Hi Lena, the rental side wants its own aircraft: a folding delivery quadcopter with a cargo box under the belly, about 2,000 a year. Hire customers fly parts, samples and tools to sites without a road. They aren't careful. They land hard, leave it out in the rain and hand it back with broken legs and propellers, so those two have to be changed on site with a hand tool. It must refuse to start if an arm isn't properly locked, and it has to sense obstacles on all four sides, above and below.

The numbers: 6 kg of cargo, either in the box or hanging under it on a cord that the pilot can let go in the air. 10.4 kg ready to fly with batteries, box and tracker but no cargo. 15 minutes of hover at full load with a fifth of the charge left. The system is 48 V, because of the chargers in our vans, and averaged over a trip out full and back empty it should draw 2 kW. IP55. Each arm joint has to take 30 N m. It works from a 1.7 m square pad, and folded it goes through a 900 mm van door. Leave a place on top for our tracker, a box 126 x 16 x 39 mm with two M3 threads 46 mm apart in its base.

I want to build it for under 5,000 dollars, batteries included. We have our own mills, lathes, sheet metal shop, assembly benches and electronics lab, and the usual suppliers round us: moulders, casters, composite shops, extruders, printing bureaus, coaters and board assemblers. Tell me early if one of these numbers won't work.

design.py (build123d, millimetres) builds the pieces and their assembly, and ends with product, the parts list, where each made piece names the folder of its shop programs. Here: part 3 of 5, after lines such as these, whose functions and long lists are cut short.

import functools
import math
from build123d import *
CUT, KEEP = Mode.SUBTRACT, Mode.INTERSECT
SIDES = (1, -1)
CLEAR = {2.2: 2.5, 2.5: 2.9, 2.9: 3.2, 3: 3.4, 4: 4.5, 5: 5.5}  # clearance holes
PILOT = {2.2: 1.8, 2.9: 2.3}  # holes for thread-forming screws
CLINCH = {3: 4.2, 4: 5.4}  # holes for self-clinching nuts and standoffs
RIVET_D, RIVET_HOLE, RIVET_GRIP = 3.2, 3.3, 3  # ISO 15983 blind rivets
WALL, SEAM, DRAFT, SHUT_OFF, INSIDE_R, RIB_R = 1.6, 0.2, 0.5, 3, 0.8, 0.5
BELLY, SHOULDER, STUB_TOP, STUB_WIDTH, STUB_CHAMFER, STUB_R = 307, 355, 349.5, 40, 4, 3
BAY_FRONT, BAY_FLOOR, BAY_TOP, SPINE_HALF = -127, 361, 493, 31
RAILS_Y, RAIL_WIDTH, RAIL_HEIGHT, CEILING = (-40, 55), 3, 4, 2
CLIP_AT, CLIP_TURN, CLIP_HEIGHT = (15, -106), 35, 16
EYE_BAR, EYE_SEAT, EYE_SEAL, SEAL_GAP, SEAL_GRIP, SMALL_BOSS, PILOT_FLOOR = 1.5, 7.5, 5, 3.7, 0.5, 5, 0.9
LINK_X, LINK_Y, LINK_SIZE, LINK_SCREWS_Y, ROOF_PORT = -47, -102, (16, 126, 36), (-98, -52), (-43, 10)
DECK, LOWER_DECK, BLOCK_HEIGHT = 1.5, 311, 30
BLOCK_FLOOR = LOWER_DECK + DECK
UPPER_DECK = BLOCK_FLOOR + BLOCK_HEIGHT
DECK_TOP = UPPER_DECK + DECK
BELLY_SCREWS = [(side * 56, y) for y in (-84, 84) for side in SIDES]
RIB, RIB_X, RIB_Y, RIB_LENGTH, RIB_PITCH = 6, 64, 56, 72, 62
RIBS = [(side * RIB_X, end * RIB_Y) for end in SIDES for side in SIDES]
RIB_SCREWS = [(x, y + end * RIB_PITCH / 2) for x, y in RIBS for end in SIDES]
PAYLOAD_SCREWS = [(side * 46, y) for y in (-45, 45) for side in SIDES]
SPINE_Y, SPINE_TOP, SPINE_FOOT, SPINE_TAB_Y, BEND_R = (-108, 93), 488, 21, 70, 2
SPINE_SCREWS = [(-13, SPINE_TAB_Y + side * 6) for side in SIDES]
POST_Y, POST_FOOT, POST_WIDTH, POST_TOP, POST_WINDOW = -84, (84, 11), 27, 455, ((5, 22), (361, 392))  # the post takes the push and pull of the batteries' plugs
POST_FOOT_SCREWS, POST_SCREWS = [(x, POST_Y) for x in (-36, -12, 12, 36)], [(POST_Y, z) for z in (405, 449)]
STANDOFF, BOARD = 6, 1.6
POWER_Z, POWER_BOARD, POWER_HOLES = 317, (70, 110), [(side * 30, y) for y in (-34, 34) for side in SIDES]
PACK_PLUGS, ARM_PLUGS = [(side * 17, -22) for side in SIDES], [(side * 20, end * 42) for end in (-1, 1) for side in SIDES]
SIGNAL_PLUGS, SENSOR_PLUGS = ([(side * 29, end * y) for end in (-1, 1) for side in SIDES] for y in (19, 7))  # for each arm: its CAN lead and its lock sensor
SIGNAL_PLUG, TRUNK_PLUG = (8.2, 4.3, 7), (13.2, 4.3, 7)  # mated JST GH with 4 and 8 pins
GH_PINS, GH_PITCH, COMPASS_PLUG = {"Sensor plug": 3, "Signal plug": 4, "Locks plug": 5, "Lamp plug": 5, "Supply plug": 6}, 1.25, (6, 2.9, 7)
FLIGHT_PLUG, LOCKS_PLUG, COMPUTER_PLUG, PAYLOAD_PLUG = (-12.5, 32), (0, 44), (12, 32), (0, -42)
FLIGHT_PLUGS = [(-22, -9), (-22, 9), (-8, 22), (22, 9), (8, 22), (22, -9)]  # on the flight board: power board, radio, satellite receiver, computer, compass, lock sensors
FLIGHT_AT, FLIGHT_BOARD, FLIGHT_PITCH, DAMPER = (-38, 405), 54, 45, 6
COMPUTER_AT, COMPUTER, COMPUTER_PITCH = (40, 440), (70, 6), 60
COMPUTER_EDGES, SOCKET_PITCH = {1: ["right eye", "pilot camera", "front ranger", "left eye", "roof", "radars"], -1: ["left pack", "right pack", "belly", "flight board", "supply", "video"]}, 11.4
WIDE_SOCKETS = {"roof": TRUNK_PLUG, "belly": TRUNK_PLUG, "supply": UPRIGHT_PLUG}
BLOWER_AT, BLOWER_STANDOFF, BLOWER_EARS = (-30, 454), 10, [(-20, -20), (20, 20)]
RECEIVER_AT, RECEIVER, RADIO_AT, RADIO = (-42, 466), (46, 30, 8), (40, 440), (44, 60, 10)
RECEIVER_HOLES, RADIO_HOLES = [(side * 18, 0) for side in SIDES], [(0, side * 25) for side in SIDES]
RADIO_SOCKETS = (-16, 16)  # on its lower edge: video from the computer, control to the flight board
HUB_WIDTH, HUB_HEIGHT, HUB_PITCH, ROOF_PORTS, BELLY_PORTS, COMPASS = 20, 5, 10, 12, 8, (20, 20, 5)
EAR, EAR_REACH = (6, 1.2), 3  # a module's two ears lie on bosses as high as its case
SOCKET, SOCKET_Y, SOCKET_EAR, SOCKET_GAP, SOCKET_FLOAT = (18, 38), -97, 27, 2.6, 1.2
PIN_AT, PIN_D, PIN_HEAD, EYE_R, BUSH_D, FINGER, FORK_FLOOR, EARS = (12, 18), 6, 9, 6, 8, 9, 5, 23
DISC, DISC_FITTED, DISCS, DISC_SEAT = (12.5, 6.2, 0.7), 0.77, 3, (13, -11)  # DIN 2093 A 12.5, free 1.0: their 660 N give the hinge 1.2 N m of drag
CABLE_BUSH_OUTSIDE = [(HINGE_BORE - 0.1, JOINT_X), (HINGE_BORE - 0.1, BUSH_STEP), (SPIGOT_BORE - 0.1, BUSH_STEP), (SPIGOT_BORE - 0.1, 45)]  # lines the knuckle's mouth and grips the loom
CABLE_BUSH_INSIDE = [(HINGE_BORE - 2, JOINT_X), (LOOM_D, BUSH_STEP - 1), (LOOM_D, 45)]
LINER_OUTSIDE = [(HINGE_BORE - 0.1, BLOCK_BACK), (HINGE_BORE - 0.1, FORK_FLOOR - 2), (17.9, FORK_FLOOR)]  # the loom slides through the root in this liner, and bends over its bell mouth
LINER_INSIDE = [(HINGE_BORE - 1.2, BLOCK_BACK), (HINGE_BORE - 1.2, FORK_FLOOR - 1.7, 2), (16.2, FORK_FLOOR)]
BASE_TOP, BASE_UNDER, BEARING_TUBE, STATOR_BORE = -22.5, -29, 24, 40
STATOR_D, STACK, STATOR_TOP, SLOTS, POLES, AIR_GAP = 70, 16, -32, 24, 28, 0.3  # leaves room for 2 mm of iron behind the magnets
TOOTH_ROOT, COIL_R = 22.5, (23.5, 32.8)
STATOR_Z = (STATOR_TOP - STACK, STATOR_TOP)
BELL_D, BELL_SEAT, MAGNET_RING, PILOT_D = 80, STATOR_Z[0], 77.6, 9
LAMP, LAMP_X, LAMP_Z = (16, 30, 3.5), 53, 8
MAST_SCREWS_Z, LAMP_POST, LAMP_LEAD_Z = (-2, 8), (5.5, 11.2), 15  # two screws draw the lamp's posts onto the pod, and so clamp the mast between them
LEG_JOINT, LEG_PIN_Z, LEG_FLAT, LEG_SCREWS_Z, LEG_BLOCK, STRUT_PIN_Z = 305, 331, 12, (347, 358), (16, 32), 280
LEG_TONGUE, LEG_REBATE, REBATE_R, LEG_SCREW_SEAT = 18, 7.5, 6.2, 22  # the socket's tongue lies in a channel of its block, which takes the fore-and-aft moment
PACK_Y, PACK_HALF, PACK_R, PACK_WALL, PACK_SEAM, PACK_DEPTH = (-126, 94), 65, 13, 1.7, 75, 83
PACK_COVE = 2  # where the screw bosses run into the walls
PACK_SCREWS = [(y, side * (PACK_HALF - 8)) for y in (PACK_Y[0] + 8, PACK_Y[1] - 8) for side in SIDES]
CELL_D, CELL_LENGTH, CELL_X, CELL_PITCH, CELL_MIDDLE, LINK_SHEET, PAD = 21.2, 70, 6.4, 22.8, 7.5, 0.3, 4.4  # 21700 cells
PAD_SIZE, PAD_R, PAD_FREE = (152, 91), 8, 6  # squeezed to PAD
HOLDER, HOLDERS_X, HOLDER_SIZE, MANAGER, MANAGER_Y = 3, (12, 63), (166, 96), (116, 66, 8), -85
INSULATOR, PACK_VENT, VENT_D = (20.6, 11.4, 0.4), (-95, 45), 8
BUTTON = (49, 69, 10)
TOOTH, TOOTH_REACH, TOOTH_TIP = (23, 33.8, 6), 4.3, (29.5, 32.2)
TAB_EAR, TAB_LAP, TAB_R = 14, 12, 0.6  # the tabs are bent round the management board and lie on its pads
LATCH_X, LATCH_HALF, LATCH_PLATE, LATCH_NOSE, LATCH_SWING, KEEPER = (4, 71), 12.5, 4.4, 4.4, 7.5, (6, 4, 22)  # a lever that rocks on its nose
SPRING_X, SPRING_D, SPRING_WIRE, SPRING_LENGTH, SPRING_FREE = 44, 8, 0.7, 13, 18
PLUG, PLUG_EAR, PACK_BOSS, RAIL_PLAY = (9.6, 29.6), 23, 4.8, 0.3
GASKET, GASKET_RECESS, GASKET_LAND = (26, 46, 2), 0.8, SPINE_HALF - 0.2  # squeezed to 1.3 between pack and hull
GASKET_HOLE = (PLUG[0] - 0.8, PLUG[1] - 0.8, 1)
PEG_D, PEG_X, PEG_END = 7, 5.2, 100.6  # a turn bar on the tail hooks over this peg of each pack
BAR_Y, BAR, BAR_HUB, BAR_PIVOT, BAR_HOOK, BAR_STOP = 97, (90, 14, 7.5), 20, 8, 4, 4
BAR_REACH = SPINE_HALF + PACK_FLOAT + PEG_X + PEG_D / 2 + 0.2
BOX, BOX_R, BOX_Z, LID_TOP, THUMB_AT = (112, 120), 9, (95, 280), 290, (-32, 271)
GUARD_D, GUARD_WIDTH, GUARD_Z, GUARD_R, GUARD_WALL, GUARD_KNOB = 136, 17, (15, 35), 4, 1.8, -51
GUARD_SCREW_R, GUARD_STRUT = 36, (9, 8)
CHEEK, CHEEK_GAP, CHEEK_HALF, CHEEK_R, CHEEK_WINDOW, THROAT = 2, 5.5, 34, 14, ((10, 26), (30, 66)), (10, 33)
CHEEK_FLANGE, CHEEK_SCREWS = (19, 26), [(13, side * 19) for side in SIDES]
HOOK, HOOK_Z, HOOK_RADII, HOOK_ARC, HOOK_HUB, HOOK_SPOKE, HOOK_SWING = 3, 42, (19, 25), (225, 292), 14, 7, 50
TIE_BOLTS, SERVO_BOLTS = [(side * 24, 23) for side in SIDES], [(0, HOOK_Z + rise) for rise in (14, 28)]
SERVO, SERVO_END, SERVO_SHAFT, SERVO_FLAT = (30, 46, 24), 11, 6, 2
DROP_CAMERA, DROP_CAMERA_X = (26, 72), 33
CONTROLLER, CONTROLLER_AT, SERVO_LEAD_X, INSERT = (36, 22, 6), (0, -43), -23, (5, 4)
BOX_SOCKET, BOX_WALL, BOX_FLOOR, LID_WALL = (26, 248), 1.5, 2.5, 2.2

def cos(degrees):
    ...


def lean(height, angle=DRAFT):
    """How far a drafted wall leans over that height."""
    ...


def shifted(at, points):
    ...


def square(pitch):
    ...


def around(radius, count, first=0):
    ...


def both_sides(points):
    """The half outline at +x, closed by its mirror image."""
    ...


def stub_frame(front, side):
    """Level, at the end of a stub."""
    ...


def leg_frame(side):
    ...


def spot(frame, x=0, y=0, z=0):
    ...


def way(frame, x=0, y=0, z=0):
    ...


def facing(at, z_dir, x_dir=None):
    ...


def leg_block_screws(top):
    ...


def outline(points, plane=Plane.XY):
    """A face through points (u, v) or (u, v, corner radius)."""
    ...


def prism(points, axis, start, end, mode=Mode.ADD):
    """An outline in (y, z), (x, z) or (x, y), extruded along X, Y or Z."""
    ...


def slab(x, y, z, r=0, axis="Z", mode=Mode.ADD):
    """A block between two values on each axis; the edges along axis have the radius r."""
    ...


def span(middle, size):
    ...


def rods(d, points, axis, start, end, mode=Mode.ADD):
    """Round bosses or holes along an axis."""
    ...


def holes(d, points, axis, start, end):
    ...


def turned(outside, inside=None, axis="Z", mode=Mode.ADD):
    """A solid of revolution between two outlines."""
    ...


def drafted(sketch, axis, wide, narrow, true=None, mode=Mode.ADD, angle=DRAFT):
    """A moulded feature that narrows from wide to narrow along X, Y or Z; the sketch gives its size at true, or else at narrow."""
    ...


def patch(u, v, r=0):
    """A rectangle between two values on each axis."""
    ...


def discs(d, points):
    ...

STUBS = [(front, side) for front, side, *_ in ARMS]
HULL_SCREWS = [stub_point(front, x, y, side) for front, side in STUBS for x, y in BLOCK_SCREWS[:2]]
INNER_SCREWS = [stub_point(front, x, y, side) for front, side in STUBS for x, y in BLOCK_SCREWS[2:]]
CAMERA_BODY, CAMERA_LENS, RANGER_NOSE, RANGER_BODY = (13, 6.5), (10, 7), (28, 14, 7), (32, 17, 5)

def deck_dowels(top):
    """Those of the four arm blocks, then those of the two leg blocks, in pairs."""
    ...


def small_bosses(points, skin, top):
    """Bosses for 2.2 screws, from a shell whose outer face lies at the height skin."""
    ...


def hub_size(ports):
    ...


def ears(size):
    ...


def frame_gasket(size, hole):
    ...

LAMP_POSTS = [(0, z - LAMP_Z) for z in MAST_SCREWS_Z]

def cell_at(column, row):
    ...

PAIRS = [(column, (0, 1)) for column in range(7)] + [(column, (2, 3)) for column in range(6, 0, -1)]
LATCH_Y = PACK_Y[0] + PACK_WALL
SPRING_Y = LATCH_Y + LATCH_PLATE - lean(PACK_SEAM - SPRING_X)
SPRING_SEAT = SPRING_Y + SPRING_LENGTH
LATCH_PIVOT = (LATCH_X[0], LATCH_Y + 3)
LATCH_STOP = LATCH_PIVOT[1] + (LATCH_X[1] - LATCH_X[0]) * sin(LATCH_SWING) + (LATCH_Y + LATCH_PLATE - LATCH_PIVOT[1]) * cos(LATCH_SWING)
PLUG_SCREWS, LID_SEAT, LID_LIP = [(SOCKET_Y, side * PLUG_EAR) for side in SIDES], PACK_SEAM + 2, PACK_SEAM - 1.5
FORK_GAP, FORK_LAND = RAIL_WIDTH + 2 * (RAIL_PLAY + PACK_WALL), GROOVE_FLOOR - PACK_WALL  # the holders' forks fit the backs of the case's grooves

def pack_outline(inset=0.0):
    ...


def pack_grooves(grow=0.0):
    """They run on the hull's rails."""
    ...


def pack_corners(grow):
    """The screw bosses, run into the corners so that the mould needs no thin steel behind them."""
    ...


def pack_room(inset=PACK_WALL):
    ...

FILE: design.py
@functools.cache
def make_battery_case():
    wall, front = PACK_HALF - PACK_WALL + 0.4, LATCH_Y - 0.4
    with BuildPart() as case:
        drafted(pack_outline(), "X", PACK_SEAM, 0, PACK_SEAM)
        chamfer(case.edges().group_by(Axis.X)[0], 0.8)
        add(pack_room(), mode=CUT)
        add(pack_grooves(), mode=CUT)
        drafted(discs(6.5, PACK_SCREWS), "X", -1, PACK_SEAM - 10, mode=CUT)
        holes(PILOT[2.2], PACK_SCREWS, "X", PACK_SEAM - 8.5, PACK_SEAM)
        drafted(patch((SPRING_SEAT, SPRING_SEAT + 1.4), span(0, 2 * wall)), "X", 1, LID_LIP, SPRING_X)  # seats the spring, and keeps water from the cells
        fillet([edge for edge in case.edges(Select.NEW) if edge.length > 2 * PACK_WALL or edge.center().X < PACK_SEAM / 2], RIB_R)
        for side in SIDES:
            drafted(patch((front + 0.4, SPRING_SEAT + 0.5), (side * (LATCH_HALF + 0.25), side * (LATCH_HALF + 1.25))), "X", 1, LATCH_X[1], PACK_SEAM)  # the latch's guides
            drafted(patch((LATCH_STOP, SPRING_SEAT + 0.5), (side * (SPRING_D / 2 + 0.6), side * (SPRING_D / 2 + 1.6))), "X", 1, LATCH_X[1])  # cradle the spring and stop the latch
        drafted(patch((SPRING_SEAT - 4, SPRING_SEAT + 0.5), span(0, 1)), "X", 1, SPRING_X - SPRING_D / 2 - 0.3)
        drafted(discs(5, PLUG_SCREWS), "X", 1, 8)
        holes(PILOT[2.2], PLUG_SCREWS, "X", 2, 8)
        slab((-1, 3), span(SOCKET_Y, PLUG[0] + 0.4), span(0, PLUG[1] + 0.4), 1, "X", CUT)
        slab((-1, GASKET_RECESS), span(SOCKET_Y, GASKET[0] + 0.6), span(0, GASKET[1] + 0.6), 2, "X", CUT)
        holes(VENT_D, [PACK_VENT], "X", -1, 3)
        rods(PEG_D, [(PEG_X, 0)], "Y", PACK_Y[1] - 1.5, PEG_END)
        holes(PEG_D / 2, [(PEG_X, 0)], "Y", PACK_Y[1], PEG_END)
        for x0, x1, half in (BUTTON, TOOTH):
            slab((x0 - 0.4, x1 + 0.5), (PACK_Y[0] - 1, LATCH_Y + 1), span(0, 2 * half + 0.8), mode=CUT)
    return case.part


LID_INSIDE = CELL_X + CELL_LENGTH + LINK_SHEET + PAD


@functools.cache
def make_battery_lid():
    lip = PACK_WALL + SEAM
    with BuildPart() as lid:
        drafted(pack_outline(), "X", PACK_SEAM, PACK_DEPTH, PACK_SEAM)
        fillet(lid.edges().group_by(Axis.X)[-1], 4)
        drafted(pack_outline(lip), "X", PACK_SEAM, LID_LIP, PACK_SEAM)
        drafted(pack_corners(PACK_COVE), "X", PACK_SEAM - 2, PACK_SEAM, mode=CUT)
        drafted(pack_outline(lip + 1), "X", PACK_SEAM - 2, LID_INSIDE, PACK_SEAM, CUT)
        fillet(lid.edges().filter_by_position(Axis.X, LID_INSIDE - 0.01, LID_INSIDE + 0.01), INSIDE_R)
        slab((PACK_DEPTH - 1, PACK_DEPTH + 1), (-112, 88), span(0, 4), 1.9, "X")  # the ridge
        fillet(lid.edges(Select.NEW), RIB_R)
        drafted(discs(8, PACK_SCREWS), "X", LID_INSIDE + 0.5, PACK_SEAM)
        drafted(discs(4.8, PACK_SCREWS), "X", PACK_DEPTH, LID_SEAT, mode=CUT)
        holes(CLEAR[2.2], PACK_SCREWS, "X", PACK_SEAM, LID_SEAT)
        for side in SIDES:  # these keep the latch in
            drafted(patch((LATCH_Y + 0.7, SPRING_SEAT - 1), span(side * (LATCH_HALF - 0.7), 1.4)), "X", LID_INSIDE + 1, LATCH_X[1] + 0.3)
        drafted(patch(span(SPRING_SEAT + 0.7, 1.4), span(0, 2 * (PACK_HALF - lip - 0.5))), "X", LID_INSIDE + 1, LID_LIP)  # is bonded to the case's bulkhead
        for y in RAILS_Y:  # these fill the forks of the outer cell holder
            for side in SIDES:
                drafted(patch(span(y, FORK_GAP - 0.3), (side * (FORK_LAND + 0.15), side * (PACK_HALF - lip - 0.3))), "X", LID_INSIDE + 1, HOLDERS_X[1])
    return lid.part


def latch_pockets(grow=0.0):
    """Core out the button and the tooth from behind."""
    with BuildPart() as pockets:
        for x0, x1, half, floor in ((BUTTON[0] + 2, BUTTON[1] - 2, BUTTON[2] - 2, PACK_Y[0] + 1.7), (TOOTH[0] + 3.5, TOOTH[1] - 3, TOOTH[2] - 2.5, PACK_Y[0] - 0.5)):
            drafted(patch((x0 - grow, x1 + grow), span(0, 2 * (half + grow)), 1), "Y", LATCH_Y + LATCH_PLATE, floor - grow)
    return pockets.part


def make_battery_latch():
    tip = PACK_Y[0] - TOOTH_REACH
    with BuildPart() as latch:
        prism([(TOOTH[0], LATCH_Y + 1), (TOOTH[0], PACK_Y[0]), (TOOTH_TIP[0], tip), (TOOTH_TIP[1], tip), (TOOTH[1], LATCH_Y + 1)], "Z", *span(0, 2 * LATCH_HALF))  # a pull on the pack draws it further in
        drafted(patch(LATCH_X, span(0, 2 * TOOTH[2])), "Y", LATCH_Y + 1, tip, LATCH_Y, KEEP)
        drafted(patch((LATCH_Y, LATCH_Y + LATCH_PLATE), span(0, 2 * LATCH_HALF)), "X", LATCH_X[1], LATCH_X[0], PACK_SEAM)
        rods(LATCH_NOSE, [LATCH_PIVOT], "Z", *span(0, 2 * LATCH_HALF - 1.4))
        slab(BUTTON[:2], (PACK_Y[0] - 0.5, LATCH_Y + 1), span(0, 2 * BUTTON[2]), 2, "Y")
        drafted(discs(SPRING_D - 2 * SPRING_WIRE - 0.7, [(SPRING_X, 0)]), "Y", LATCH_Y + 1, SPRING_Y + 4)
        holes(2.5, [(SPRING_X, 0)], "Y", LATCH_PIVOT[1], SPRING_Y + 4)
        add(latch_pockets(), mode=CUT)
    return latch.part


def make_latch_keeper():
    """Shuts the seat of the latch's nose."""
    front = LATCH_PIVOT[1] + LATCH_NOSE / 2 + 0.3
    with BuildPart() as keeper:
        slab((PACK_WALL, PACK_WALL + KEEPER[0]), (front, front + KEEPER[1]), span(0, KEEPER[2]), 1, "X")
    return keeper.part


def bar_pockets(grow=0.0):
    with BuildPart() as pockets:
        for side in SIDES:
            drafted(patch((side * (BAR_HUB / 2 + 1 - grow), side * (BAR_REACH - PEG_D - 5 + grow)), span(0, BAR[1] - 5 + 2 * grow), 1.5), "Z", 0, BAR[2] - 2.5 + grow)
    return pockets.part


def make_turn_bar():
    """Holds the rear ends of both packs; a quarter turn frees them."""
    (length, width, height), inner = BAR, BAR_REACH - PEG_D - 3
    with BuildPart() as bar:
        for face in (0, height):
            drafted(patch(span(0, length), span(0, width), 2), "Z", BAR_HOOK, face, BAR_HOOK)
            drafted(discs(BAR_HUB, [(0, 0)]), "Z", BAR_HOOK, face, BAR_HOOK)
        turned([(2 * BAR_REACH + 0.1, 0), (2 * BAR_REACH, BAR_HOOK)], [(2 * inner - 0.1, 0), (2 * inner, BAR_HOOK)], mode=CUT)
        for side in SIDES:  # the hooks' ramps draw the packs home
            drafted(outline([(side * (BAR_REACH - 1), -side), (side * (BAR_REACH + 3), -side * (width / 2 + 1)), (side * (BAR_REACH - 3), -side * (width / 2 + 1))]), "Z", 0, BAR_HOOK, mode=CUT)
        add(bar_pockets(), mode=CUT)
        turned([(BAR_PIVOT + 0.5, 0), (BAR_PIVOT + 0.4, BAR_HOOK), (17, BAR_HOOK), (17.1, height)], mode=CUT)
    return bar.part


def make_plug_gasket():
    """Grips the plug, and seals it and the hull's window."""
    return frame_gasket(GASKET, GASKET_HOLE)


def make_latch_spring():
    with BuildPart() as spring:
        turned([(SPRING_D, 0), (SPRING_D, SPRING_LENGTH)], [(SPRING_D - 2 * SPRING_WIRE, 0), (SPRING_D - 2 * SPRING_WIRE, SPRING_LENGTH)])
    return spring.part


HOLDER_Y = (MANAGER_Y + MANAGER[2], MANAGER_Y + MANAGER[2] + HOLDER_SIZE[0])  # the management board is bonded to its front edge


def make_cell_holder():
    with BuildPart() as holder:
        drafted(patch(HOLDER_Y, span(0, HOLDER_SIZE[1]), 6), "Z", 0, HOLDER, 0)
        for y in RAILS_Y:  # the sense wires pass through the forks
            for side in SIDES:
                drafted(patch(span(y + side * (FORK_GAP + 5) / 2, 5), span(0, 2 * (PACK_HALF - PACK_WALL - 0.8)), 1), "Z", 0, HOLDER, 0)
                drafted(patch(span(y, FORK_GAP + 2), (side * (FORK_LAND - 4), side * FORK_LAND)), "Z", 0, HOLDER, 0)
        drafted(discs(CELL_D + 0.2, [cell_at(column, row) for column in range(7) for row in range(4)]), "Z", 0, HOLDER, mode=CUT)
    return holder.part


def make_cell_pad():
    with BuildPart() as pad:
        slab(span(CELL_MIDDLE, PAD_SIZE[0]), span(0, PAD_SIZE[1]), (0, PAD_FREE), PAD_R)
    return pad.part


def cell_strip(columns, rows):
    with BuildPart() as strip:
        slab(span(0, columns * CELL_PITCH - 7), span(0, rows * CELL_PITCH - 7), (0, LINK_SHEET), 4)
    return strip.part


def make_cell_link():
    return cell_strip(2, 2)


def make_cell_bridge():
    return cell_strip(1, 4)


def tab_reach(pair):
    """From the middle of that pair of cells to the management board's front face."""
    return MANAGER_Y - cell_at(PAIRS[pair][0], 0)[0]


def cell_tab(pair, sense):
    """sense: the way along z in which its ear is bent."""
    face, inner, outer = tab_reach(pair), LINK_SHEET * (1 + sense) / 2, LINK_SHEET * (1 - sense) / 2
    tip = outer + sense * TAB_LAP
    with BuildPart() as tab:
        add(cell_strip(1, 2))
        prism([(0, outer), (face - LINK_SHEET, outer, TAB_R + LINK_SHEET), (face - LINK_SHEET, tip), (face, tip), (face, inner, TAB_R), (0, inner)], "Y", *span(0, TAB_EAR))
    return tab.part


def make_minus_tab():
    return cell_tab(0, 1)


def make_plus_tab():
    return cell_tab(-1, -1)


# ======== Payload
THUMB_SEAT, SKIRT_FOOT = BOX[0] / 2 - BOX_WALL - 0.3, THUMB_AT[1] - 5  # the box is clear of the skirt before its guard meets the ground


def box_plan(inset=0.0):
    return patch(span(0, BOX[0] - 2 * inset), span(0, BOX[1] - 2 * inset), BOX_R - inset)


def lid_room(inset=LID_WALL):
    """With the bores of the four posts."""
    with BuildPart() as room:
        drafted(box_plan(BOX_WALL + inset), "Z", SKIRT_FOOT, LID_TOP - inset, BOX_Z[1])
        fillet(room.edges().group_by(Axis.Z)[-1], 2)
        drafted(discs(12.7 - 2 * inset, PAYLOAD_SCREWS), "Z", BOX_Z[1], BELLY - 1.8 - inset)
    return room.part


def make_payload_cap():
    with BuildPart() as cap:
        drafted(box_plan(), "Z", BOX_Z[1], LID_TOP, BOX_Z[1])
        fillet(cap.edges().group_by(Axis.Z)[-1], 6)
        drafted(box_plan(BOX[0] / 2 - THUMB_SEAT), "Z", BOX_Z[1], SKIRT_FOOT, THUMB_AT[1])
        drafted(discs(12.7, PAYLOAD_SCREWS), "Z", LID_TOP - 4, BELLY)
        add(lid_room(), mode=CUT)
        for side in SIDES:  # pads for the inserts
            drafted(patch((side * (THUMB_SEAT - INSERT[1]), side * (THUMB_SEAT - 1)), span(side * THUMB_AT[0], 12)), "Z", LID_TOP - 2, SKIRT_FOOT)
        holes(CLEAR[4], PAYLOAD_SCREWS, "Z", BELLY - 4, BELLY)
    return cap.part


def make_payload_lid():
    with BuildPart() as lid:
        add(make_payload_cap())
        for side in SIDES:
            holes(INSERT[0], [(side * THUMB_AT[0], THUMB_AT[1])], "X", side * (THUMB_SEAT - 8), side * BOX[0])
    return lid.part


GUARD_SCREWS, SENSOR_SCREWS = around(GUARD_SCREW_R, 4, 45), [(0, side * 9) for side in SIDES]
RELEASE_SCREWS = [(side * x, y) for side in SIDES for x, y in CHEEK_SCREWS]
FLOOR_SCREWS, FLOOR_TOP = RELEASE_SCREWS + shifted((DROP_CAMERA_X, 0), SENSOR_SCREWS), BOX_Z[0] + BOX_FLOOR
KNOB_PLACE = Rot(0, 0, GUARD_KNOB) * Pos(GUARD_D / 2, 0, sum(GUARD_Z) / 2 - 1) * Rot(0, 90, 0)


def box_room(inset=0.0):
    with BuildPart() as room:
        drafted(box_plan(inset), "Z", BOX_Z[1], BOX_Z[0] + inset * BOX_FLOOR / BOX_WALL, BOX_Z[1])
        fillet(room.edges().group_by(Axis.Z)[0], 4 - inset)
    return room.part


def make_payload_shell():
    with BuildPart() as shell:
        add(box_room())
        add(box_room(BOX_WALL), mode=CUT)
        holes(CLEAR[2.9], GUARD_SCREWS, "Z", BOX_Z[0], FLOOR_TOP)
        holes(CLEAR[3], FLOOR_SCREWS, "Z", BOX_Z[0], FLOOR_TOP)
        holes(6, [(DROP_CAMERA_X, 0), (SERVO_LEAD_X, 0)], "Z", BOX_Z[0], FLOOR_TOP)
        small_bosses(shifted(CONTROLLER_AT, ears(CONTROLLER)), FLOOR_TOP - PILOT_FLOOR, FLOOR_TOP + CONTROLLER[2])
    return shell.part


def make_payload_box():
    with BuildPart() as box:
        add(make_payload_shell())
        for side in SIDES:
            holes(CLEAR[4], [(side * THUMB_AT[0], THUMB_AT[1])], "X", side * 50, side * 60)
        holes(8.2, [BOX_SOCKET], "Y", -BOX[1], -50)
    return box.part


def guard_ring(inset=0.0):
    """With an inset it is the channel in the ring's underside."""
    low, high, r = GUARD_Z[0], GUARD_Z[1] - inset, GUARD_R - inset
    outer, inner, taper = GUARD_D - 2 * inset, GUARD_D - 2 * (GUARD_WIDTH - inset), 2 * lean(high - low)
    with BuildPart() as ring:
        turned([(outer, low), (outer - taper, high, r)], [(inner, low), (inner + taper, high, r)])
    return ring.part


def guard_struts(inset=0.0):
    """Four webs from the middle out to the ring. With an inset they are the channels in the struts."""
    (depth, width), foot, top = GUARD_STRUT, GUARD_D / 2 - GUARD_WIDTH, BOX_Z[0] - 5 * inset
    with BuildPart() as strut:
        prism([(0, GUARD_Z[0]), (foot + 2.5 - inset, GUARD_Z[0]), (foot + 2 - inset, GUARD_Z[1] - GUARD_R), (GUARD_SCREW_R + depth / 2 - inset, BOX_Z[0]), (0, BOX_Z[0])], "Y", -width, width)
        drafted(patch((width, GUARD_D), span(0, width - 2 * inset)), "Z", GUARD_Z[0], top, BOX_Z[0], KEEP)
        fillet([edge for edge in strut.edges() if edge.center().X > GUARD_SCREW_R and edge.bounding_box().size.Z > 1], INSIDE_R + GUARD_WALL - inset)
    with BuildPart() as struts, PolarLocations(0, 4, 45):
        add(strut.part)
    return struts.part


def guard_room():
    """The cone that the struts leave free for the release."""
    with BuildPart() as room:
        turned([(GUARD_D - 2 * (GUARD_WIDTH + GUARD_STRUT[0]) + 6, GUARD_Z[0]), (2 * GUARD_SCREW_R - GUARD_STRUT[0], BOX_Z[0])])
    return room.part


def make_guard_cage():
    with BuildPart() as channel:
        add(guard_ring(GUARD_WALL))
        drafted(Rot(0, 0, GUARD_KNOB) * patch((GUARD_D / 2 - INSERT[1], GUARD_D), span(0, 12)), "Z", GUARD_Z[1], GUARD_Z[0], mode=CUT)  # a pad for the knob's insert
    with BuildPart() as cage:
        add(guard_struts())
        add([guard_room(), guard_struts(GUARD_WALL)], mode=CUT)
        add(guard_ring())
        add(channel.part, mode=CUT)
        holes(PILOT[2.9], GUARD_SCREWS, "Z", BOX_Z[0] - 5 * GUARD_WALL, BOX_Z[0])
    return cage.part


def make_guard():
    with BuildPart() as guard:
        add(make_guard_cage())
        with Locations(KNOB_PLACE):
            Cylinder(INSERT[0] / 2, 2 * (INSERT[1] + 2), mode=CUT)
    return guard.part


def cheek_outline(top):
    """In (y, z), up to that height."""
    (width, depth), bottom = THROAT, GUARD_Z[0]
    half = [(CHEEK_FLANGE[1], top), (CHEEK_FLANGE[1], BOX_Z[0] - 10), (CHEEK_HALF, CHEEK_WINDOW[1][1], CHEEK_R), (CHEEK_HALF, bottom, CHEEK_R), (width / 2, bottom, 3), (width / 2, depth, 4)]
    with BuildSketch() as sketch:
        add(outline(both_sides(half)))
        for side in SIDES:
            add(patch([side * y for y in CHEEK_WINDOW[0]], CHEEK_WINDOW[1], 5), mode=CUT)
        add(discs(CLEAR[3], TIE_BOLTS + SERVO_BOLTS), mode=CUT)
        add(discs(BUSH_D, [(0, HOOK_Z)]), mode=CUT)
    return sketch.sketch


def make_release_cheek():
    inner, outer, top, bend = CHEEK_GAP / 2, CHEEK_GAP / 2 + CHEEK, BOX_Z[0], BOX_Z[0] - BEND_R - 2 * CHEEK
    with BuildPart() as cheek:
        extrude(Plane.YZ.offset(inner) * cheek_outline(bend), amount=CHEEK, dir=(1, 0, 0))
        prism([(inner, bend), (inner, top, BEND_R + CHEEK), (CHEEK_FLANGE[0], top), (CHEEK_FLANGE[0], top - CHEEK), (outer, top - CHEEK, BEND_R), (outer, bend)], "Y", *span(0, 2 * CHEEK_FLANGE[1]))
        holes(CLINCH[3], CHEEK_SCREWS, "Z", top - CHEEK, top)
    return cheek.part


def make_release_hook():
    (inner, outer), (heel, tip) = HOOK_RADII, HOOK_ARC
    with BuildPart() as hook:
        with BuildSketch():
            with BuildLine() as bill:
                CenterArc((0, 0), (inner + outer) / 2, heel, tip - heel)
            SlotArc(bill.edge(), outer - inner)
            SlotCenterPoint(bill.edge().start_point() / 2, (0, 0), HOOK_SPOKE)
            Circle(HOOK_HUB / 2)
            Circle(SERVO_SHAFT / 2 + 0.05, mode=CUT)
            with Locations((0, SERVO_FLAT + 0.05)):  # the flat that the servo's shaft drives
                Rectangle(SERVO_SHAFT, 2, align=(Align.CENTER, Align.MIN))
        extrude(amount=HOOK)
    return hook.part

# ======== Bought parts
def make_screw(standard, d, length):
    """ISO 4762 cap screws, ISO 7380 button heads and thread-forming pan heads."""
    head, high, key = {("ISO4762", 2.5): (4.5, 2.5, 2), ("ISO4762", 3): (5.5, 3, 2.5), ("ISO4762", 4): (7, 4, 3), ("ISO4762", 5): (8.5, 5, 4), ("ISO7380", 3): (5.7, 1.65, 2), ("ISO7380", 4): (7.6, 2.2, 2.5),
                       ("TAPPING", 2.2): (4.2, 1.83, 0), ("TAPPING", 2.9): (5.5, 2.41, 0)}[standard, d]
    tip = [(0.22 * d, -length), (d, 0.8 * d - length)] if standard == "TAPPING" else [(0.76 * d, -length), (d, 0.12 * d - length)]
    crown = {"ISO4762": [(head, 0.9 * high), (0.9 * head, high)], "ISO7380": [(head, 0.15 * high), (0.91 * head, 0.4 * high), (0.68 * head, 0.78 * high), (0.42 * head, high)],
             "TAPPING": [(head, 0.58 * high), (0.88 * head, 0.84 * high), (0.66 * head, high)]}[standard]
    with BuildPart() as screw:
        turned(tip + [(d, 0), (head, 0)] + crown)
        if key:
            prism(around(key / 2 / cos(30), 6), "Z", 0.4 * high, high, CUT)
        else:
            with Locations((0, 0, high)), PolarLocations(0, 2, 0, 180):
                Box(0.5 * head, 0.12 * head, 1.2 * high, mode=CUT)
    return screw.part


def make_ring(outside, bore, low, high):
    """Washers, inserts, standoffs and pins."""
    with BuildPart() as ring:
        turned([(outside, low), (outside, high)], [(bore, low), (bore, high)])
    return ring.part


def make_disc_spring():
    """As fitted; its outer edge stands on z = 0."""
    outside, bore, thickness = DISC
    with BuildPart() as disc:
        turned([(outside, 0), (outside, thickness)], [(bore, DISC_FITTED - thickness), (bore, DISC_FITTED)])
    return disc.part


def make_blind_rivet():
    """As set; its head bears on z = 0."""
    with BuildPart() as rivet:
        turned([(2.4, -RIVET_GRIP - 4), (4.6, -RIVET_GRIP - 1.3), (RIVET_HOLE + 0.7, -RIVET_GRIP - 0.3), (RIVET_D, -RIVET_GRIP), (RIVET_D, 0), (6.4, 0), (6.4, 0.4), (4.4, 0.9), (2, 1.1)])
    return rivet.part


def make_cable_bush():
    with BuildPart() as bush:
        turned(CABLE_BUSH_OUTSIDE, CABLE_BUSH_INSIDE, "X")
    return bush.part


def make_root_liner():
    with BuildPart() as liner:
        turned(LINER_OUTSIDE, LINER_INSIDE, "X")
    return liner.part


def make_lock_nut():
    with BuildPart() as nut:
        prism(around(5.5 / 2 / cos(30), 6), "Z", 0, 2.4)
        turned([(5.2, 2.4), (4.4, 4)])
        holes(3, [(0, 0)], "Z", 0, 4)
    return nut.part


def make_panel_nut(d, flats):
    with BuildPart() as nut:
        prism(around(flats / 2 / cos(30), 6), "Z", 0, 2)
        turned([(1.16 * flats, 0), (1.16 * flats, 2 - 0.05 * flats), (0.98 * flats, 2)], [(d + 0.3, 0), (d, 0.15), (d, 1.85), (d + 0.3, 2)], mode=KEEP)
    return nut.part


def make_o_ring(bore, cord):
    with BuildPart() as ring:
        Torus((bore + cord) / 2, cord / 2)
    return ring.part


def make_clinch_nut(d):
    body, high = {3: (6.3, 1.5), 4: (7.9, 2)}[d]
    with BuildPart() as nut:
        turned([(CLINCH[d], -0.9), (CLINCH[d], 0), (body, 0), (body, high)], [(d, -0.9), (d, high)])
    return nut.part


def make_thumb_screw(head):
    with BuildPart() as screw:
        turned([(3.2, -8), (4, -7.6), (4, 0), (head - 1, 0), (head, 0.5), (head, 5.5), (head - 1, 6)])
        with Locations((0, 0, 3)), PolarLocations(head / 2, 16):
            Box(0.7, 0.7, 6, rotation=(0, 0, 45), mode=CUT)
    return screw.part


def make_shaft_circlip(groove, thickness, lug, back):
    """DIN 471; its gap lies at -y."""
    with BuildPart() as ring:
        with BuildSketch():
            with Locations((0, 0.2 * back)):
                Circle(groove / 2 + 0.8 * back)
            with Locations((0, -0.3 * groove)):
                Rectangle(6.4, groove / 2 + lug, align=(Align.CENTER, Align.MAX))
            Circle(groove / 2 + lug, mode=KEEP)
            Circle(groove / 2, mode=CUT)
            Rectangle(1.6, groove + lug, align=(Align.CENTER, Align.MAX), mode=CUT)
            with Locations(*[(side * 2, 1.6 - groove / 2 - lug) for side in SIDES]):
                Circle(0.6, mode=CUT)
        extrude(amount=thickness)
    return ring.part


def make_bore_circlip():
    """DIN 472 19 x 1."""
    with BuildPart() as ring:
        with BuildSketch():
            Circle(10)
            with Locations((0, -0.44)):
                Circle(8.24, mode=CUT)
            with Locations(*[(side * 4.3, -6.6) for side in SIDES]):
                Circle(1.9)
                Circle(0.9, mode=CUT)
            Rectangle(4.6, 12, align=(Align.CENTER, Align.MAX), mode=CUT)
        extrude(amount=1)
    return ring.part


def make_hinge_bush():
    with BuildPart() as bush:
        turned([(7.6, -3), (BUSH_D, -2.4), (BUSH_D, 0), (12, 0), (12, 1)], [(PIN_D, -3), (PIN_D, 0.4), (PIN_D + 1.2, 1)])
    return bush.part


def make_inner_ring():
    with BuildPart() as ring:
        turned([(11.5, 0), (11.5, 6)], [(8.6, 0), (8, 0.3), (8, 5.7), (8.6, 6)])
    return ring.part


def make_outer_ring():
    with BuildPart() as ring:
        turned([(18.4, 0), (19, 0.3), (19, 5.7), (18.4, 6)], [(16.4, 0), (16.4, 0.3), (11.6, 0.3), (11.6, 5.7), (16.4, 5.7), (16.4, 6)])
    return ring.part


def make_stator_core():
    with BuildPart() as core:
        with BuildSketch(Plane.XY.offset(STATOR_Z[0])):
            Circle(STATOR_D / 2)
            Circle(STATOR_D / 2 - 1.5, mode=CUT)
            with PolarLocations(STATOR_D / 2, SLOTS, 180 / SLOTS):
                Rectangle(5, 2, mode=CUT)
            with PolarLocations(TOOTH_ROOT + 5.5, SLOTS):
                Rectangle(12, 3)
            Circle(TOOTH_ROOT)
            Circle(STATOR_BORE / 2, mode=CUT)
        extrude(amount=STATOR_Z[1] - STATOR_Z[0])
    return core.part


def stator_coil():
    with BuildPart() as coil:
        slab(COIL_R, span(0, 6.1), (STATOR_Z[0] - 2.2, STATOR_Z[1] + 2.2), 2, "X")
        slab((TOOTH_ROOT, STATOR_D / 2), span(0, 3), STATOR_Z, mode=CUT)
    return coil.part


def make_stator_winding():
    with BuildPart() as winding:
        with PolarLocations(0, SLOTS):
            add(stator_coil())
        turned([(50, STATOR_Z[1] + 0.5), (50, STATOR_Z[1] + 1.7)], [(2 * TOOTH_ROOT, STATOR_Z[1] + 0.5), (2 * TOOTH_ROOT, STATOR_Z[1] + 1.7)])  # the phase connections
    return winding.part


def make_rotor_ring():
    with BuildPart() as ring:
        with BuildSketch(Plane.XY.offset(BELL_SEAT)):
            Circle(MAGNET_RING / 2 - 0.03)
            Circle(STATOR_D / 2 + AIR_GAP, mode=CUT)
            with PolarLocations(STATOR_D / 2 + AIR_GAP, POLES):
                Rectangle(2.8, 1.6, mode=CUT)
        extrude(amount=STACK + 1)
        chamfer(ring.edges().filter_by(GeomType.CIRCLE).group_by(Axis.Z)[0].sort_by(SortBy.RADIUS)[-1], 0.3)
    return ring.part


def make_cell():
    with BuildPart() as cell:
        turned([(CELL_D - 1, 0), (CELL_D, 0.5), (CELL_D, CELL_LENGTH - 1), (CELL_D - 1, CELL_LENGTH - 0.5), (11, CELL_LENGTH - 0.5), (11, CELL_LENGTH)])
    return cell.part


def make_cell_insulator():
    """Covers the cans' shoulders round the positive caps of a pair."""
    outside, hole, thickness = INSULATOR
    with BuildPart() as insulator:
        slab(span(0, outside), span(0, CELL_PITCH + outside), (0, thickness), outside / 2 - 0.3)
        holes(hole, [(0, side * CELL_PITCH / 2) for side in SIDES], "Z", 0, thickness)
    return insulator.part


def make_module(size, screws=(), r=2):
    """A cased electronic module that stands on z = 0."""
    with BuildPart() as module:
        slab(span(0, size[0]), span(0, size[1]), (0, size[2]), r)
        if screws:
            holes(3.2, screws, "Z", 0, size[2])
    return module.part


def make_gh_plug(name):
    length, width, height = SIGNAL_PLUG
    return make_module((length + (GH_PINS[name] - 4) * GH_PITCH, width, height), r=0.5)


def edge_socket(plug, along, edge, height):
    """A socket with its mated plug on the edge y of a module."""
    slab(span(along, plug[0]), (edge, edge + math.copysign(plug[2], edge)), span(height / 2, plug[1]), 0.5, "Y")


def computer_socket(name):
    """Its plug, its place along the edge, and the edge."""
    edge = 1 if name in COMPUTER_EDGES[1] else -1
    return WIDE_SOCKETS.get(name, SIGNAL_PLUG), (COMPUTER_EDGES[edge].index(name) - 2.5) * SOCKET_PITCH, edge * COMPUTER[0] / 2


def make_computer():
    size, height = COMPUTER
    with BuildPart() as computer:
        add(make_module((size, size, height), square(COMPUTER_PITCH), 1))
        for name in COMPUTER_EDGES[1] + COMPUTER_EDGES[-1]:
            edge_socket(*computer_socket(name), height)
        slab((size / 2, size / 2 + SIGNAL_PLUG[2]), span(0, SIGNAL_PLUG[0]), span(height / 2, SIGNAL_PLUG[1]), 0.5, "X")
    return computer.part


def make_radio():
    with BuildPart() as radio:
        add(make_module(RADIO, RADIO_HOLES))
        for along in RADIO_SOCKETS:
            edge_socket(SIGNAL_PLUG, along, -RADIO[1] / 2, RADIO[2])
    return radio.part


def make_satellite_receiver():
    with BuildPart() as receiver:
        add(make_module(RECEIVER, RECEIVER_HOLES))
        edge_socket(SIGNAL_PLUG, FLIGHT_PLUGS[2][0], -RECEIVER[1] / 2, RECEIVER[2])
    return receiver.part


def hub_sockets(ports):
    """Two rows for the sensors, and last the trunk's."""
    return [((n // 2 - (ports - 2) / 4) * HUB_PITCH - 3, (HUB_WIDTH / 2 - 4) * SIDES[n % 2]) for n in range(ports)] + [(ports * HUB_PITCH / 4, 0)]


def make_eared_module(size):
    with BuildPart() as module:
        add(make_module(size))
        for side, (x, _) in zip(SIDES, ears(size)):
            slab((x - side * (EAR_REACH + 1.5), x + side * EAR_REACH), span(0, EAR[0]), (size[2], size[2] + EAR[1]), 1)
        holes(CLEAR[2.2], ears(size), "Z", size[2], size[2] + EAR[1])
    return module.part


def make_sensor_hub(ports):
    """With the mated plugs of its sensors and of its trunk."""
    *sockets, trunk = hub_sockets(ports)
    with BuildPart() as hub:
        add(make_eared_module(hub_size(ports)))
        with Locations(*[(*at, HUB_HEIGHT) for at in sockets]):
            Box(*SIGNAL_PLUG, align=(Align.CENTER, Align.CENTER, Align.MIN))
        with Locations((*trunk, HUB_HEIGHT)):
            Box(*TRUNK_PLUG, rotation=(0, 0, 90), align=(Align.CENTER, Align.CENTER, Align.MIN))
    return hub.part


def make_compass():
    with BuildPart() as compass:
        add(make_eared_module(COMPASS))
        with Locations((0, 0, COMPASS[2])):
            Box(*SIGNAL_PLUG, align=(Align.CENTER, Align.CENTER, Align.MIN))
    return compass.part


def make_camera():
    with BuildPart() as camera:
        slab(span(0, CAMERA_BODY[0]), span(0, CAMERA_BODY[0]), (-CAMERA_BODY[1], 0), 1)
        turned([(CAMERA_LENS[0], 0), (CAMERA_LENS[0], CAMERA_LENS[1]), (7.5, CAMERA_LENS[1]), (6.5, CAMERA_LENS[1] - 0.8), (3, CAMERA_LENS[1] - 0.2)])
    return camera.part


def make_pilot_camera():
    with BuildPart() as camera:
        slab(span(0, 19), span(0, 19), (-12, 0), 1)
        rods(14, [(0, 0)], "Z", 0, 3)
    return camera.part


def make_pilot_lens():
    with BuildPart() as lens:
        turned([(14, 3), (24, 4), (24, 12.5), (20, 12.5), (19, 11.5), (12, 13), (5, 13.6)])
    return lens.part


def make_ranger():
    with BuildPart() as ranger:
        slab(span(0, RANGER_BODY[0]), span(0, RANGER_BODY[1]), (-RANGER_BODY[2], 0), 2)
        slab(span(0, RANGER_NOSE[0]), span(0, RANGER_NOSE[1]), (0, RANGER_NOSE[2]), 6.9)
        holes(9, [(side * 6, 0) for side in SIDES], "Z", RANGER_NOSE[2] - 1, RANGER_NOSE[2])
    return ranger.part


def make_panel_part(top):
    """A lamp or button for a 12 mm hole; its flange seats on z = 0."""
    with BuildPart() as part:
        turned([(12, -11), (12, 0), (14.5, 0), (14.5, 1)] + top)
    return part.part


def make_navigation_lamp():
    with BuildPart() as lamp:
        slab(span(0, LAMP[0]), span(0, LAMP[1]), (0, LAMP[2]), 4)
        fillet(lamp.edges().group_by(Axis.Z)[-1], 2)
        rods(LAMP_POST[0], LAMP_POSTS, "Z", -LAMP_POST[1], 0)
        holes(3, LAMP_POSTS, "Z", -LAMP_POST[1], -3)
    return lamp.part


def make_cable_clip():
    """A standoff whose head the cable snaps into."""
    with BuildPart() as clip:
        turned([(15, 0), (15, 1.5), (11, 2.5), (10, CLIP_HEIGHT - 5), (13, CLIP_HEIGHT - 4), (13, CLIP_HEIGHT + 3, 1.5)])
        holes(3.6, [(0, CLIP_HEIGHT)], "X", -8, 8)
        prism(both_sides([(1.1, CLIP_HEIGHT), (1.1, CLIP_HEIGHT + 2), (2.2, CLIP_HEIGHT + 3.1)]), "X", -8, 8, CUT)
        holes(3, [(0, 0)], "Z", 0, 8)
    return clip.part


def make_round_plug():
    """M8 panel socket with its mated plug."""
    with BuildPart() as plug:
        turned([(8, -8), (8, 0), (11, 0), (11, 3), (9.5, 3), (9.5, 14), (6, 24)])
    return plug.part


def make_link_box():
    width, length, height = LINK_SIZE
    with BuildPart() as box:
        prism([(-length / 2, 0), (length / 2, 0), (length / 2, height), (22, height), (16, height + 3), (0, height + 3), (-8, height), (-length / 2, height)], "X", *span(0, width))
        chamfer(box.edges().filter_by(Axis.Z), 1)
        for k in range(5):  # grille
            slab((width / 2 - 1, width), span(12 + 5 * k, 3), (6, height - 6), mode=CUT)
        holes(4, [(y, z) for y in (-56, 3, 56) for z in (5, height - 5)], "X", width / 2 - 1.5, width)
        holes(3, [(0, y - LINK_Y) for y in LINK_SCREWS_Y], "Z", 0, 8)
        holes(8, [(0, 38)], "Z", height - 9, height)
        slab(span(4, 4), (length / 2 - 7, length / 2), span(4, 4), mode=CUT)
    return box.part


def make_usb_plug():
    with BuildPart() as plug:
        slab(span(0, 3.9), (-6.5, 0), span(0, 3.9))
        slab(span(0, 8), (0, 24), span(0, 7), 2, "Y")
    return plug.part


def make_port_adapter():
    with BuildPart() as adapter:
        slab(span(0, 13), span(0, 38), (0, 13), 3)
        chamfer(adapter.edges().group_by(Axis.Z)[-1], 1.5)
        rods(8, [(0, 0)], "Z", -9, 0)
    return adapter.part


def make_blower():
    with BuildPart() as blower:
        rods(48, [(0, 0)], "Z", 0, 15)
        slab((0, 28), (-23.5, -4), (0, 15))
        with BuildSketch():
            SlotCenterToCenter(math.dist(*BLOWER_EARS), 8, rotation=45)
        extrude(amount=3)
        turned([(44, 1.5), (44, 13.5), (32, 13.5), (32, 15)], [(20, 1.5), (20, 15)], mode=CUT)
        slab((10, 28), (-21.5, -6), (1.5, 13.5), mode=CUT)
        with Locations((0, 0, 7)), PolarLocations(14.5, 18):
            Box(11, 0.8, 9, rotation=(0, 0, 20))
        holes(3.2, BLOWER_EARS, "Z", 0, 3)
    return blower.part


def make_damper():
    with BuildPart() as damper:
        turned([(3, -4), (3, 0), (8, 0), (8, DAMPER)])
        holes(3, [(0, 0)], "Z", DAMPER - 4.5, DAMPER)
    return damper.part


def make_pack_socket():
    depth = SPINE_HALF - SOCKET_GAP - DECK / 2
    with BuildPart() as socket:
        slab(span(0, SOCKET[0]), span(0, SOCKET[1]), (0, depth), 2)
        slab(span(0, 12), span(0, 2 * SOCKET_EAR + 10), (0, 3), 3)
        slab(span(0, PLUG[0] + 2 * SOCKET_FLOAT), span(0, PLUG[1] + 2 * SOCKET_FLOAT), (depth - 9, depth), 1.5, mode=CUT)
        chamfer(socket.faces().sort_by(Axis.Z)[-1].inner_wires()[0].edges(), 1)
        holes(3.2, [(0, side * SOCKET_EAR) for side in SIDES], "Z", 0, 3)
    return socket.part


def make_pack_plug():
    with BuildPart() as plug:
        slab((-10, 8), span(SOCKET_Y, PLUG[0]), span(0, PLUG[1]), 1, "X")
        chamfer(plug.edges().group_by(Axis.X)[0], 0.8)
        slab((8, 10), span(SOCKET_Y, 12), span(0, 2 * PLUG_EAR + 8), 3, "X")
        holes(CLEAR[2.2], PLUG_SCREWS, "X", 8, 10)
    return plug.part


def make_drop_camera():
    d, length = DROP_CAMERA
    with BuildPart() as camera:
        turned([(16, -length), (18, 1 - length), (18, 8 - length), (16, 8 - length), (16, 22 - length), (d - 2, 22 - length), (d, 23 - length), (d, 0)])
        holes(3, SENSOR_SCREWS, "Z", -7, 0)
    return camera.part


def make_servo_case():
    """Its mounting face lies on z = 0, and its output on the origin."""
    width, length, depth = SERVO
    with BuildPart() as case:
        slab(span(0, width), (-SERVO_END, length - SERVO_END), (-depth, 0), 4)
        chamfer(case.edges().group_by(Axis.Z)[0], 1.5)
        turned([(SERVO_SHAFT + 0.05, -6), (SERVO_SHAFT + 0.05, -1.5), (10, -1.5), (10, 0)], mode=CUT)
        holes(3, shifted((0, -HOOK_Z), SERVO_BOLTS), "Z", -8, 0)
    return case.part


def make_servo_output():
    shoulder, end = CHEEK + (CHEEK_GAP - HOOK) / 2, 2 * CHEEK + CHEEK_GAP + 2
    with BuildPart() as output:
        turned([(SERVO_SHAFT - 0.05, -6), (SERVO_SHAFT - 0.05, end - 0.5), (SERVO_SHAFT - 1, end)])
        slab(span(0, SERVO_SHAFT), (SERVO_FLAT, SERVO_SHAFT), (shoulder, end), mode=CUT)
    return output.part


# ======== Where each copy lies, what holds it, and the order in which it goes in
PLACES, BODIES, JOINS, JOINTS, STOPS, COUPLES, SPRINGS, DRIVES, CABLES = {}, {"frame": []}, [], [], [], [], [], [], []
UP, DOWN, AFT, AHEAD = (0, 0, 1), (0, 0, -1), (0, 1, 0), (0, -1, 0)
HOME, OVER = Location(), Rot(180, 0, 0)
TO_X, TO_Y = Rot(0, 90, 0), Rot(-90, 0, 0)  # turn a part's z to +x or to +y


def put(name, place=HOME, body="frame", join=None):
    """Places one copy and gives its name. join: (other copy, how)."""
    PLACES.setdefault(name, []).append(place)
    copy = f"{name}-{len(PLACES[name])}"
    BODIES.setdefault(body, []).append(copy)
    if join:
        JOINS.append([copy, *join])
    return copy


def step(copies, direction=None, travel=30):
    copies = [copies] if isinstance(copies, str) else copies
    return {"put": copies, "from": list(direction), "travel": travel} if direction else {"put": copies}


def fit(name, places, body="frame", join=None, travel=30, sign=1):
    """Copies that go in along their own z, such as screws; those that share a direction share a step."""
    ways = {}
    for place in places:
        ways.setdefault(way(place, z=sign), []).append(put(name, place, body, join))
    return [step(copies, direction, travel) for direction, copies in ways.items()]


def group(name, steps, direction, travel):
    """Built aside, then put in as one."""
    return [{"group": name, "steps": steps}, step("@" + name, direction, travel)]


def level(points, z, turn=HOME, frame=HOME):
    return [frame * Pos(x, y, z) * turn for x, y in points]


def on_spine(side, at, height):
    """On the spine plate's left or right face, with y upward."""
    return facing((side * height, *at), (side, 0, 0), (0, side, 0))


def hinge(name, on, moves, frame, **more):
    JOINTS.append({"name": name, "type": "hinge", "on": on, "moves": moves, "at": spot(frame), "axis": way(frame, z=1), **more})


def lead(d, finish, corners, body="frame"):
    """A cable through corners, which are rounded to a little over three diameters. A corner on another body is (body, point)."""
    corners = [c if isinstance(c[0], str) else (body, c) for c in corners]
    points = [Vector(p) for _, p in corners]
    ways = [(b - a).normalized() for a, b in zip(points, points[1:])]
    marks = [(corners[0][0], points[0], ways[0])]
    for (owner, _), point, before, after in zip(corners[1:], points[1:], ways, ways[1:]):
        reach = max(3.3 * d * math.tan(math.radians(before.get_angle(after)) / 2), 1)
        marks += [(owner, point - before * reach, before), (owner, point + after * reach, after)]
    marks.append((corners[-1][0], points[-1], ways[-1]))
    CABLES.append({"d": d, "finish": finish, "through": [[owner, [round(v, 2) for v in p], [round(v, 4) for v in w]] for owner, p, w in marks]})


def loop(d, points, start, end):
    """A cable that hangs free in a smooth curve."""
    points = [Vector(p) for p in points]
    ways = [Vector(start), *((c - a).normalized() for a, c in zip(points, points[2:])), Vector(end)]
    CABLES.append({"d": d, "finish": "black rubber", "through": [["frame", list(p), [round(v, 4) for v in w]] for p, w in zip(points, ways)]})


BLACK, RED, GREY = "black rubber", "red plastic", "grey plastic"
LAMP_WIRES = [(0.7, RED), (-0.7, BLACK)]
POWER_TOP = POWER_Z + BOARD
SIGNAL_TOP, SPINE_FACE = POWER_TOP + SIGNAL_PLUG[2], STANDOFF - DECK / 2
COMPUTER_PLACE, RADIO_PLACE, RECEIVER_PLACE = on_spine(1, COMPUTER_AT, SPINE_FACE), on_spine(-1, RADIO_AT, SPINE_FACE), on_spine(-1, RECEIVER_AT, SPINE_FACE)
FLIGHT_PLACE = on_spine(-1, FLIGHT_AT, SPINE_FACE + DAMPER)
TOP_LANE, ROOF_LANE, ROOF_LANES, SLACK_LANE, BELLY_LANE, FLOOR_LANE = 489.5, 504.5, (20, 23, 26, 40, 46, 49), 499.5, 327.5, 309.7  # where the leads run


def computer_end(name, height):
    """The last two corners of a lead that comes to that socket at that height."""
    plug, along, edge = computer_socket(name)
    x, y, z = spot(COMPUTER_PLACE, along, edge + math.copysign(plug[2], edge), COMPUTER[1] / 2)
    return [(x, y, height), (x, y, z)]


def flight_start(n):
    """The first two corners of a lead from the flight board's plug n."""
    return [spot(FLIGHT_PLACE, *FLIGHT_PLUGS[n], BOARD + SIGNAL_PLUG[2] + out) for out in (0, 7)]


def hub_end(hub, socket, height):
    x, y, z = spot(hub, *socket, HUB_HEIGHT + SIGNAL_PLUG[2])
    return [(x, y, height), (x, y, z)]


def lamp_leads(corners):
    for shift, finish in LAMP_WIRES:
        lead(1.2, finish, [(x + shift, y + shift, z) for x, y, z in corners])


def dowel_steps(deck, blocks, top):
    """Two spring pins are driven through the deck into each block."""
    pins = [put("Dowel", place, join=(deck, "press")) for place in (level(deck_dowels(True), DECK_TOP, OVER) if top else level(deck_dowels(False), LOWER_DECK))]
    JOINS.extend([pin, blocks[n // 2], "press"] for n, pin in enumerate(pins))
    return [step(pins, UP if top else DOWN, 15)]


def frame_steps():
    lower = put("Lower deck", Pos(0, 0, LOWER_DECK))
    steps = [step(lower)]
    steps += fit("Clinch nut M3", level(BELLY_SCREWS, BLOCK_FLOOR), join=(lower, "press"))
    steps += fit("Clinch nut M4", level(PAYLOAD_SCREWS, BLOCK_FLOOR), join=(lower, "press"))
    steps += fit("Standoff", level(POWER_HOLES, LOWER_DECK), join=(lower, "press"), sign=-1)
    blocks = [put("Arm block", stub_frame(*stub)) for stub in STUBS]
    steps += [step(blocks[:], UP, 40)]
    for side in SIDES:
        leg = leg_frame(side)
        socket = put("Leg socket", leg)
        blocks.append(put("Leg block", Rot(0, 0, 90 - 90 * side)))
        inner = [step(socket)] + fit("Leg pin", [leg * Pos(0, -15, LEG_PIN_Z) * TO_Y], join=(socket, "press"), travel=40) + [step(blocks[-1], way(leg, x=-1))]
        inner += fit("Socket screw", [leg * Pos(-LEG_SCREW_SEAT, 0, z) * Rot(0, -90, 0) for z in LEG_SCREWS_Z])
        steps += group(f"leg socket {side}", inner, UP, 60)
    steps += [step([put("Deck rib", facing((x - RIB / 2, y, BLOCK_FLOOR + BLOCK_HEIGHT / 2), (1, 0, 0), AFT)) for x, y in RIBS], UP, 40)]
    steps += dowel_steps(lower, blocks, False) + fit("Deck screw", level(HULL_SCREWS + INNER_SCREWS + RIB_SCREWS, LOWER_DECK, OVER))
    steps += fit("Leg block screw", level([(side * x, y) for side in SIDES for x, y in leg_block_screws(False)], LOWER_DECK, OVER)) + power_steps()

    upper = put("Upper deck", Pos(0, 0, UPPER_DECK))
    inner = [step(upper)] + fit("Clinch nut M3", level(SPINE_SCREWS, UPPER_DECK, OVER), join=(upper, "press"))
    inner += [step(put("Socket post", Pos(0, POST_Y + RIB / 2, 0) * Rot(90, 0, 0)), UP)] + fit("Deck screw", level(POST_FOOT_SCREWS, UPPER_DECK, OVER))
    steps += group("upper deck", inner, UP, 40) + dowel_steps(upper, blocks, True) + fit("Deck screw", level(INNER_SCREWS + RIB_SCREWS, DECK_TOP))
    steps += fit("Leg block screw", level([(side * x, y) for side in SIDES for x, y in leg_block_screws(True)], DECK_TOP))
    return steps


def power_steps():
    """The board stays in the frame; its plugs are reached through the upper deck's window."""
    board = put("Power board", Pos(0, 0, POWER_Z))
    inner = [step(board)] + fit("Battery lead plug", level(PACK_PLUGS, POWER_TOP), join=(board, "solder"))
    inner += fit("Power plug", [Pos(x, y + math.copysign(9, y), POWER_TOP) for x, y in ARM_PLUGS + [PAYLOAD_PLUG]], join=(board, "solder"))
    for name, points, turn in (("Signal plug", SIGNAL_PLUGS, 90), ("Sensor plug", SENSOR_PLUGS, 90), ("Supply plug", [FLIGHT_PLUG], 0), ("Locks plug", [LOCKS_PLUG], 0)):
        inner += fit(name, level(points, POWER_TOP, Rot(0, 0, turn)), join=(board, "solder"))
    inner += fit("Computer plug", level([COMPUTER_PLUG], POWER_TOP), join=(board, "solder"))
    return group("power board", inner, UP, 20) + fit("Board screw", level(POWER_HOLES, POWER_TOP))


def panel_mount(name, places, nut, wall, reach=30):
    """Parts that go through a wall from outside, and their nuts."""
    return fit(name, places) + fit(nut, [place * Pos(0, 0, -wall) * OVER for place in places], travel=reach)
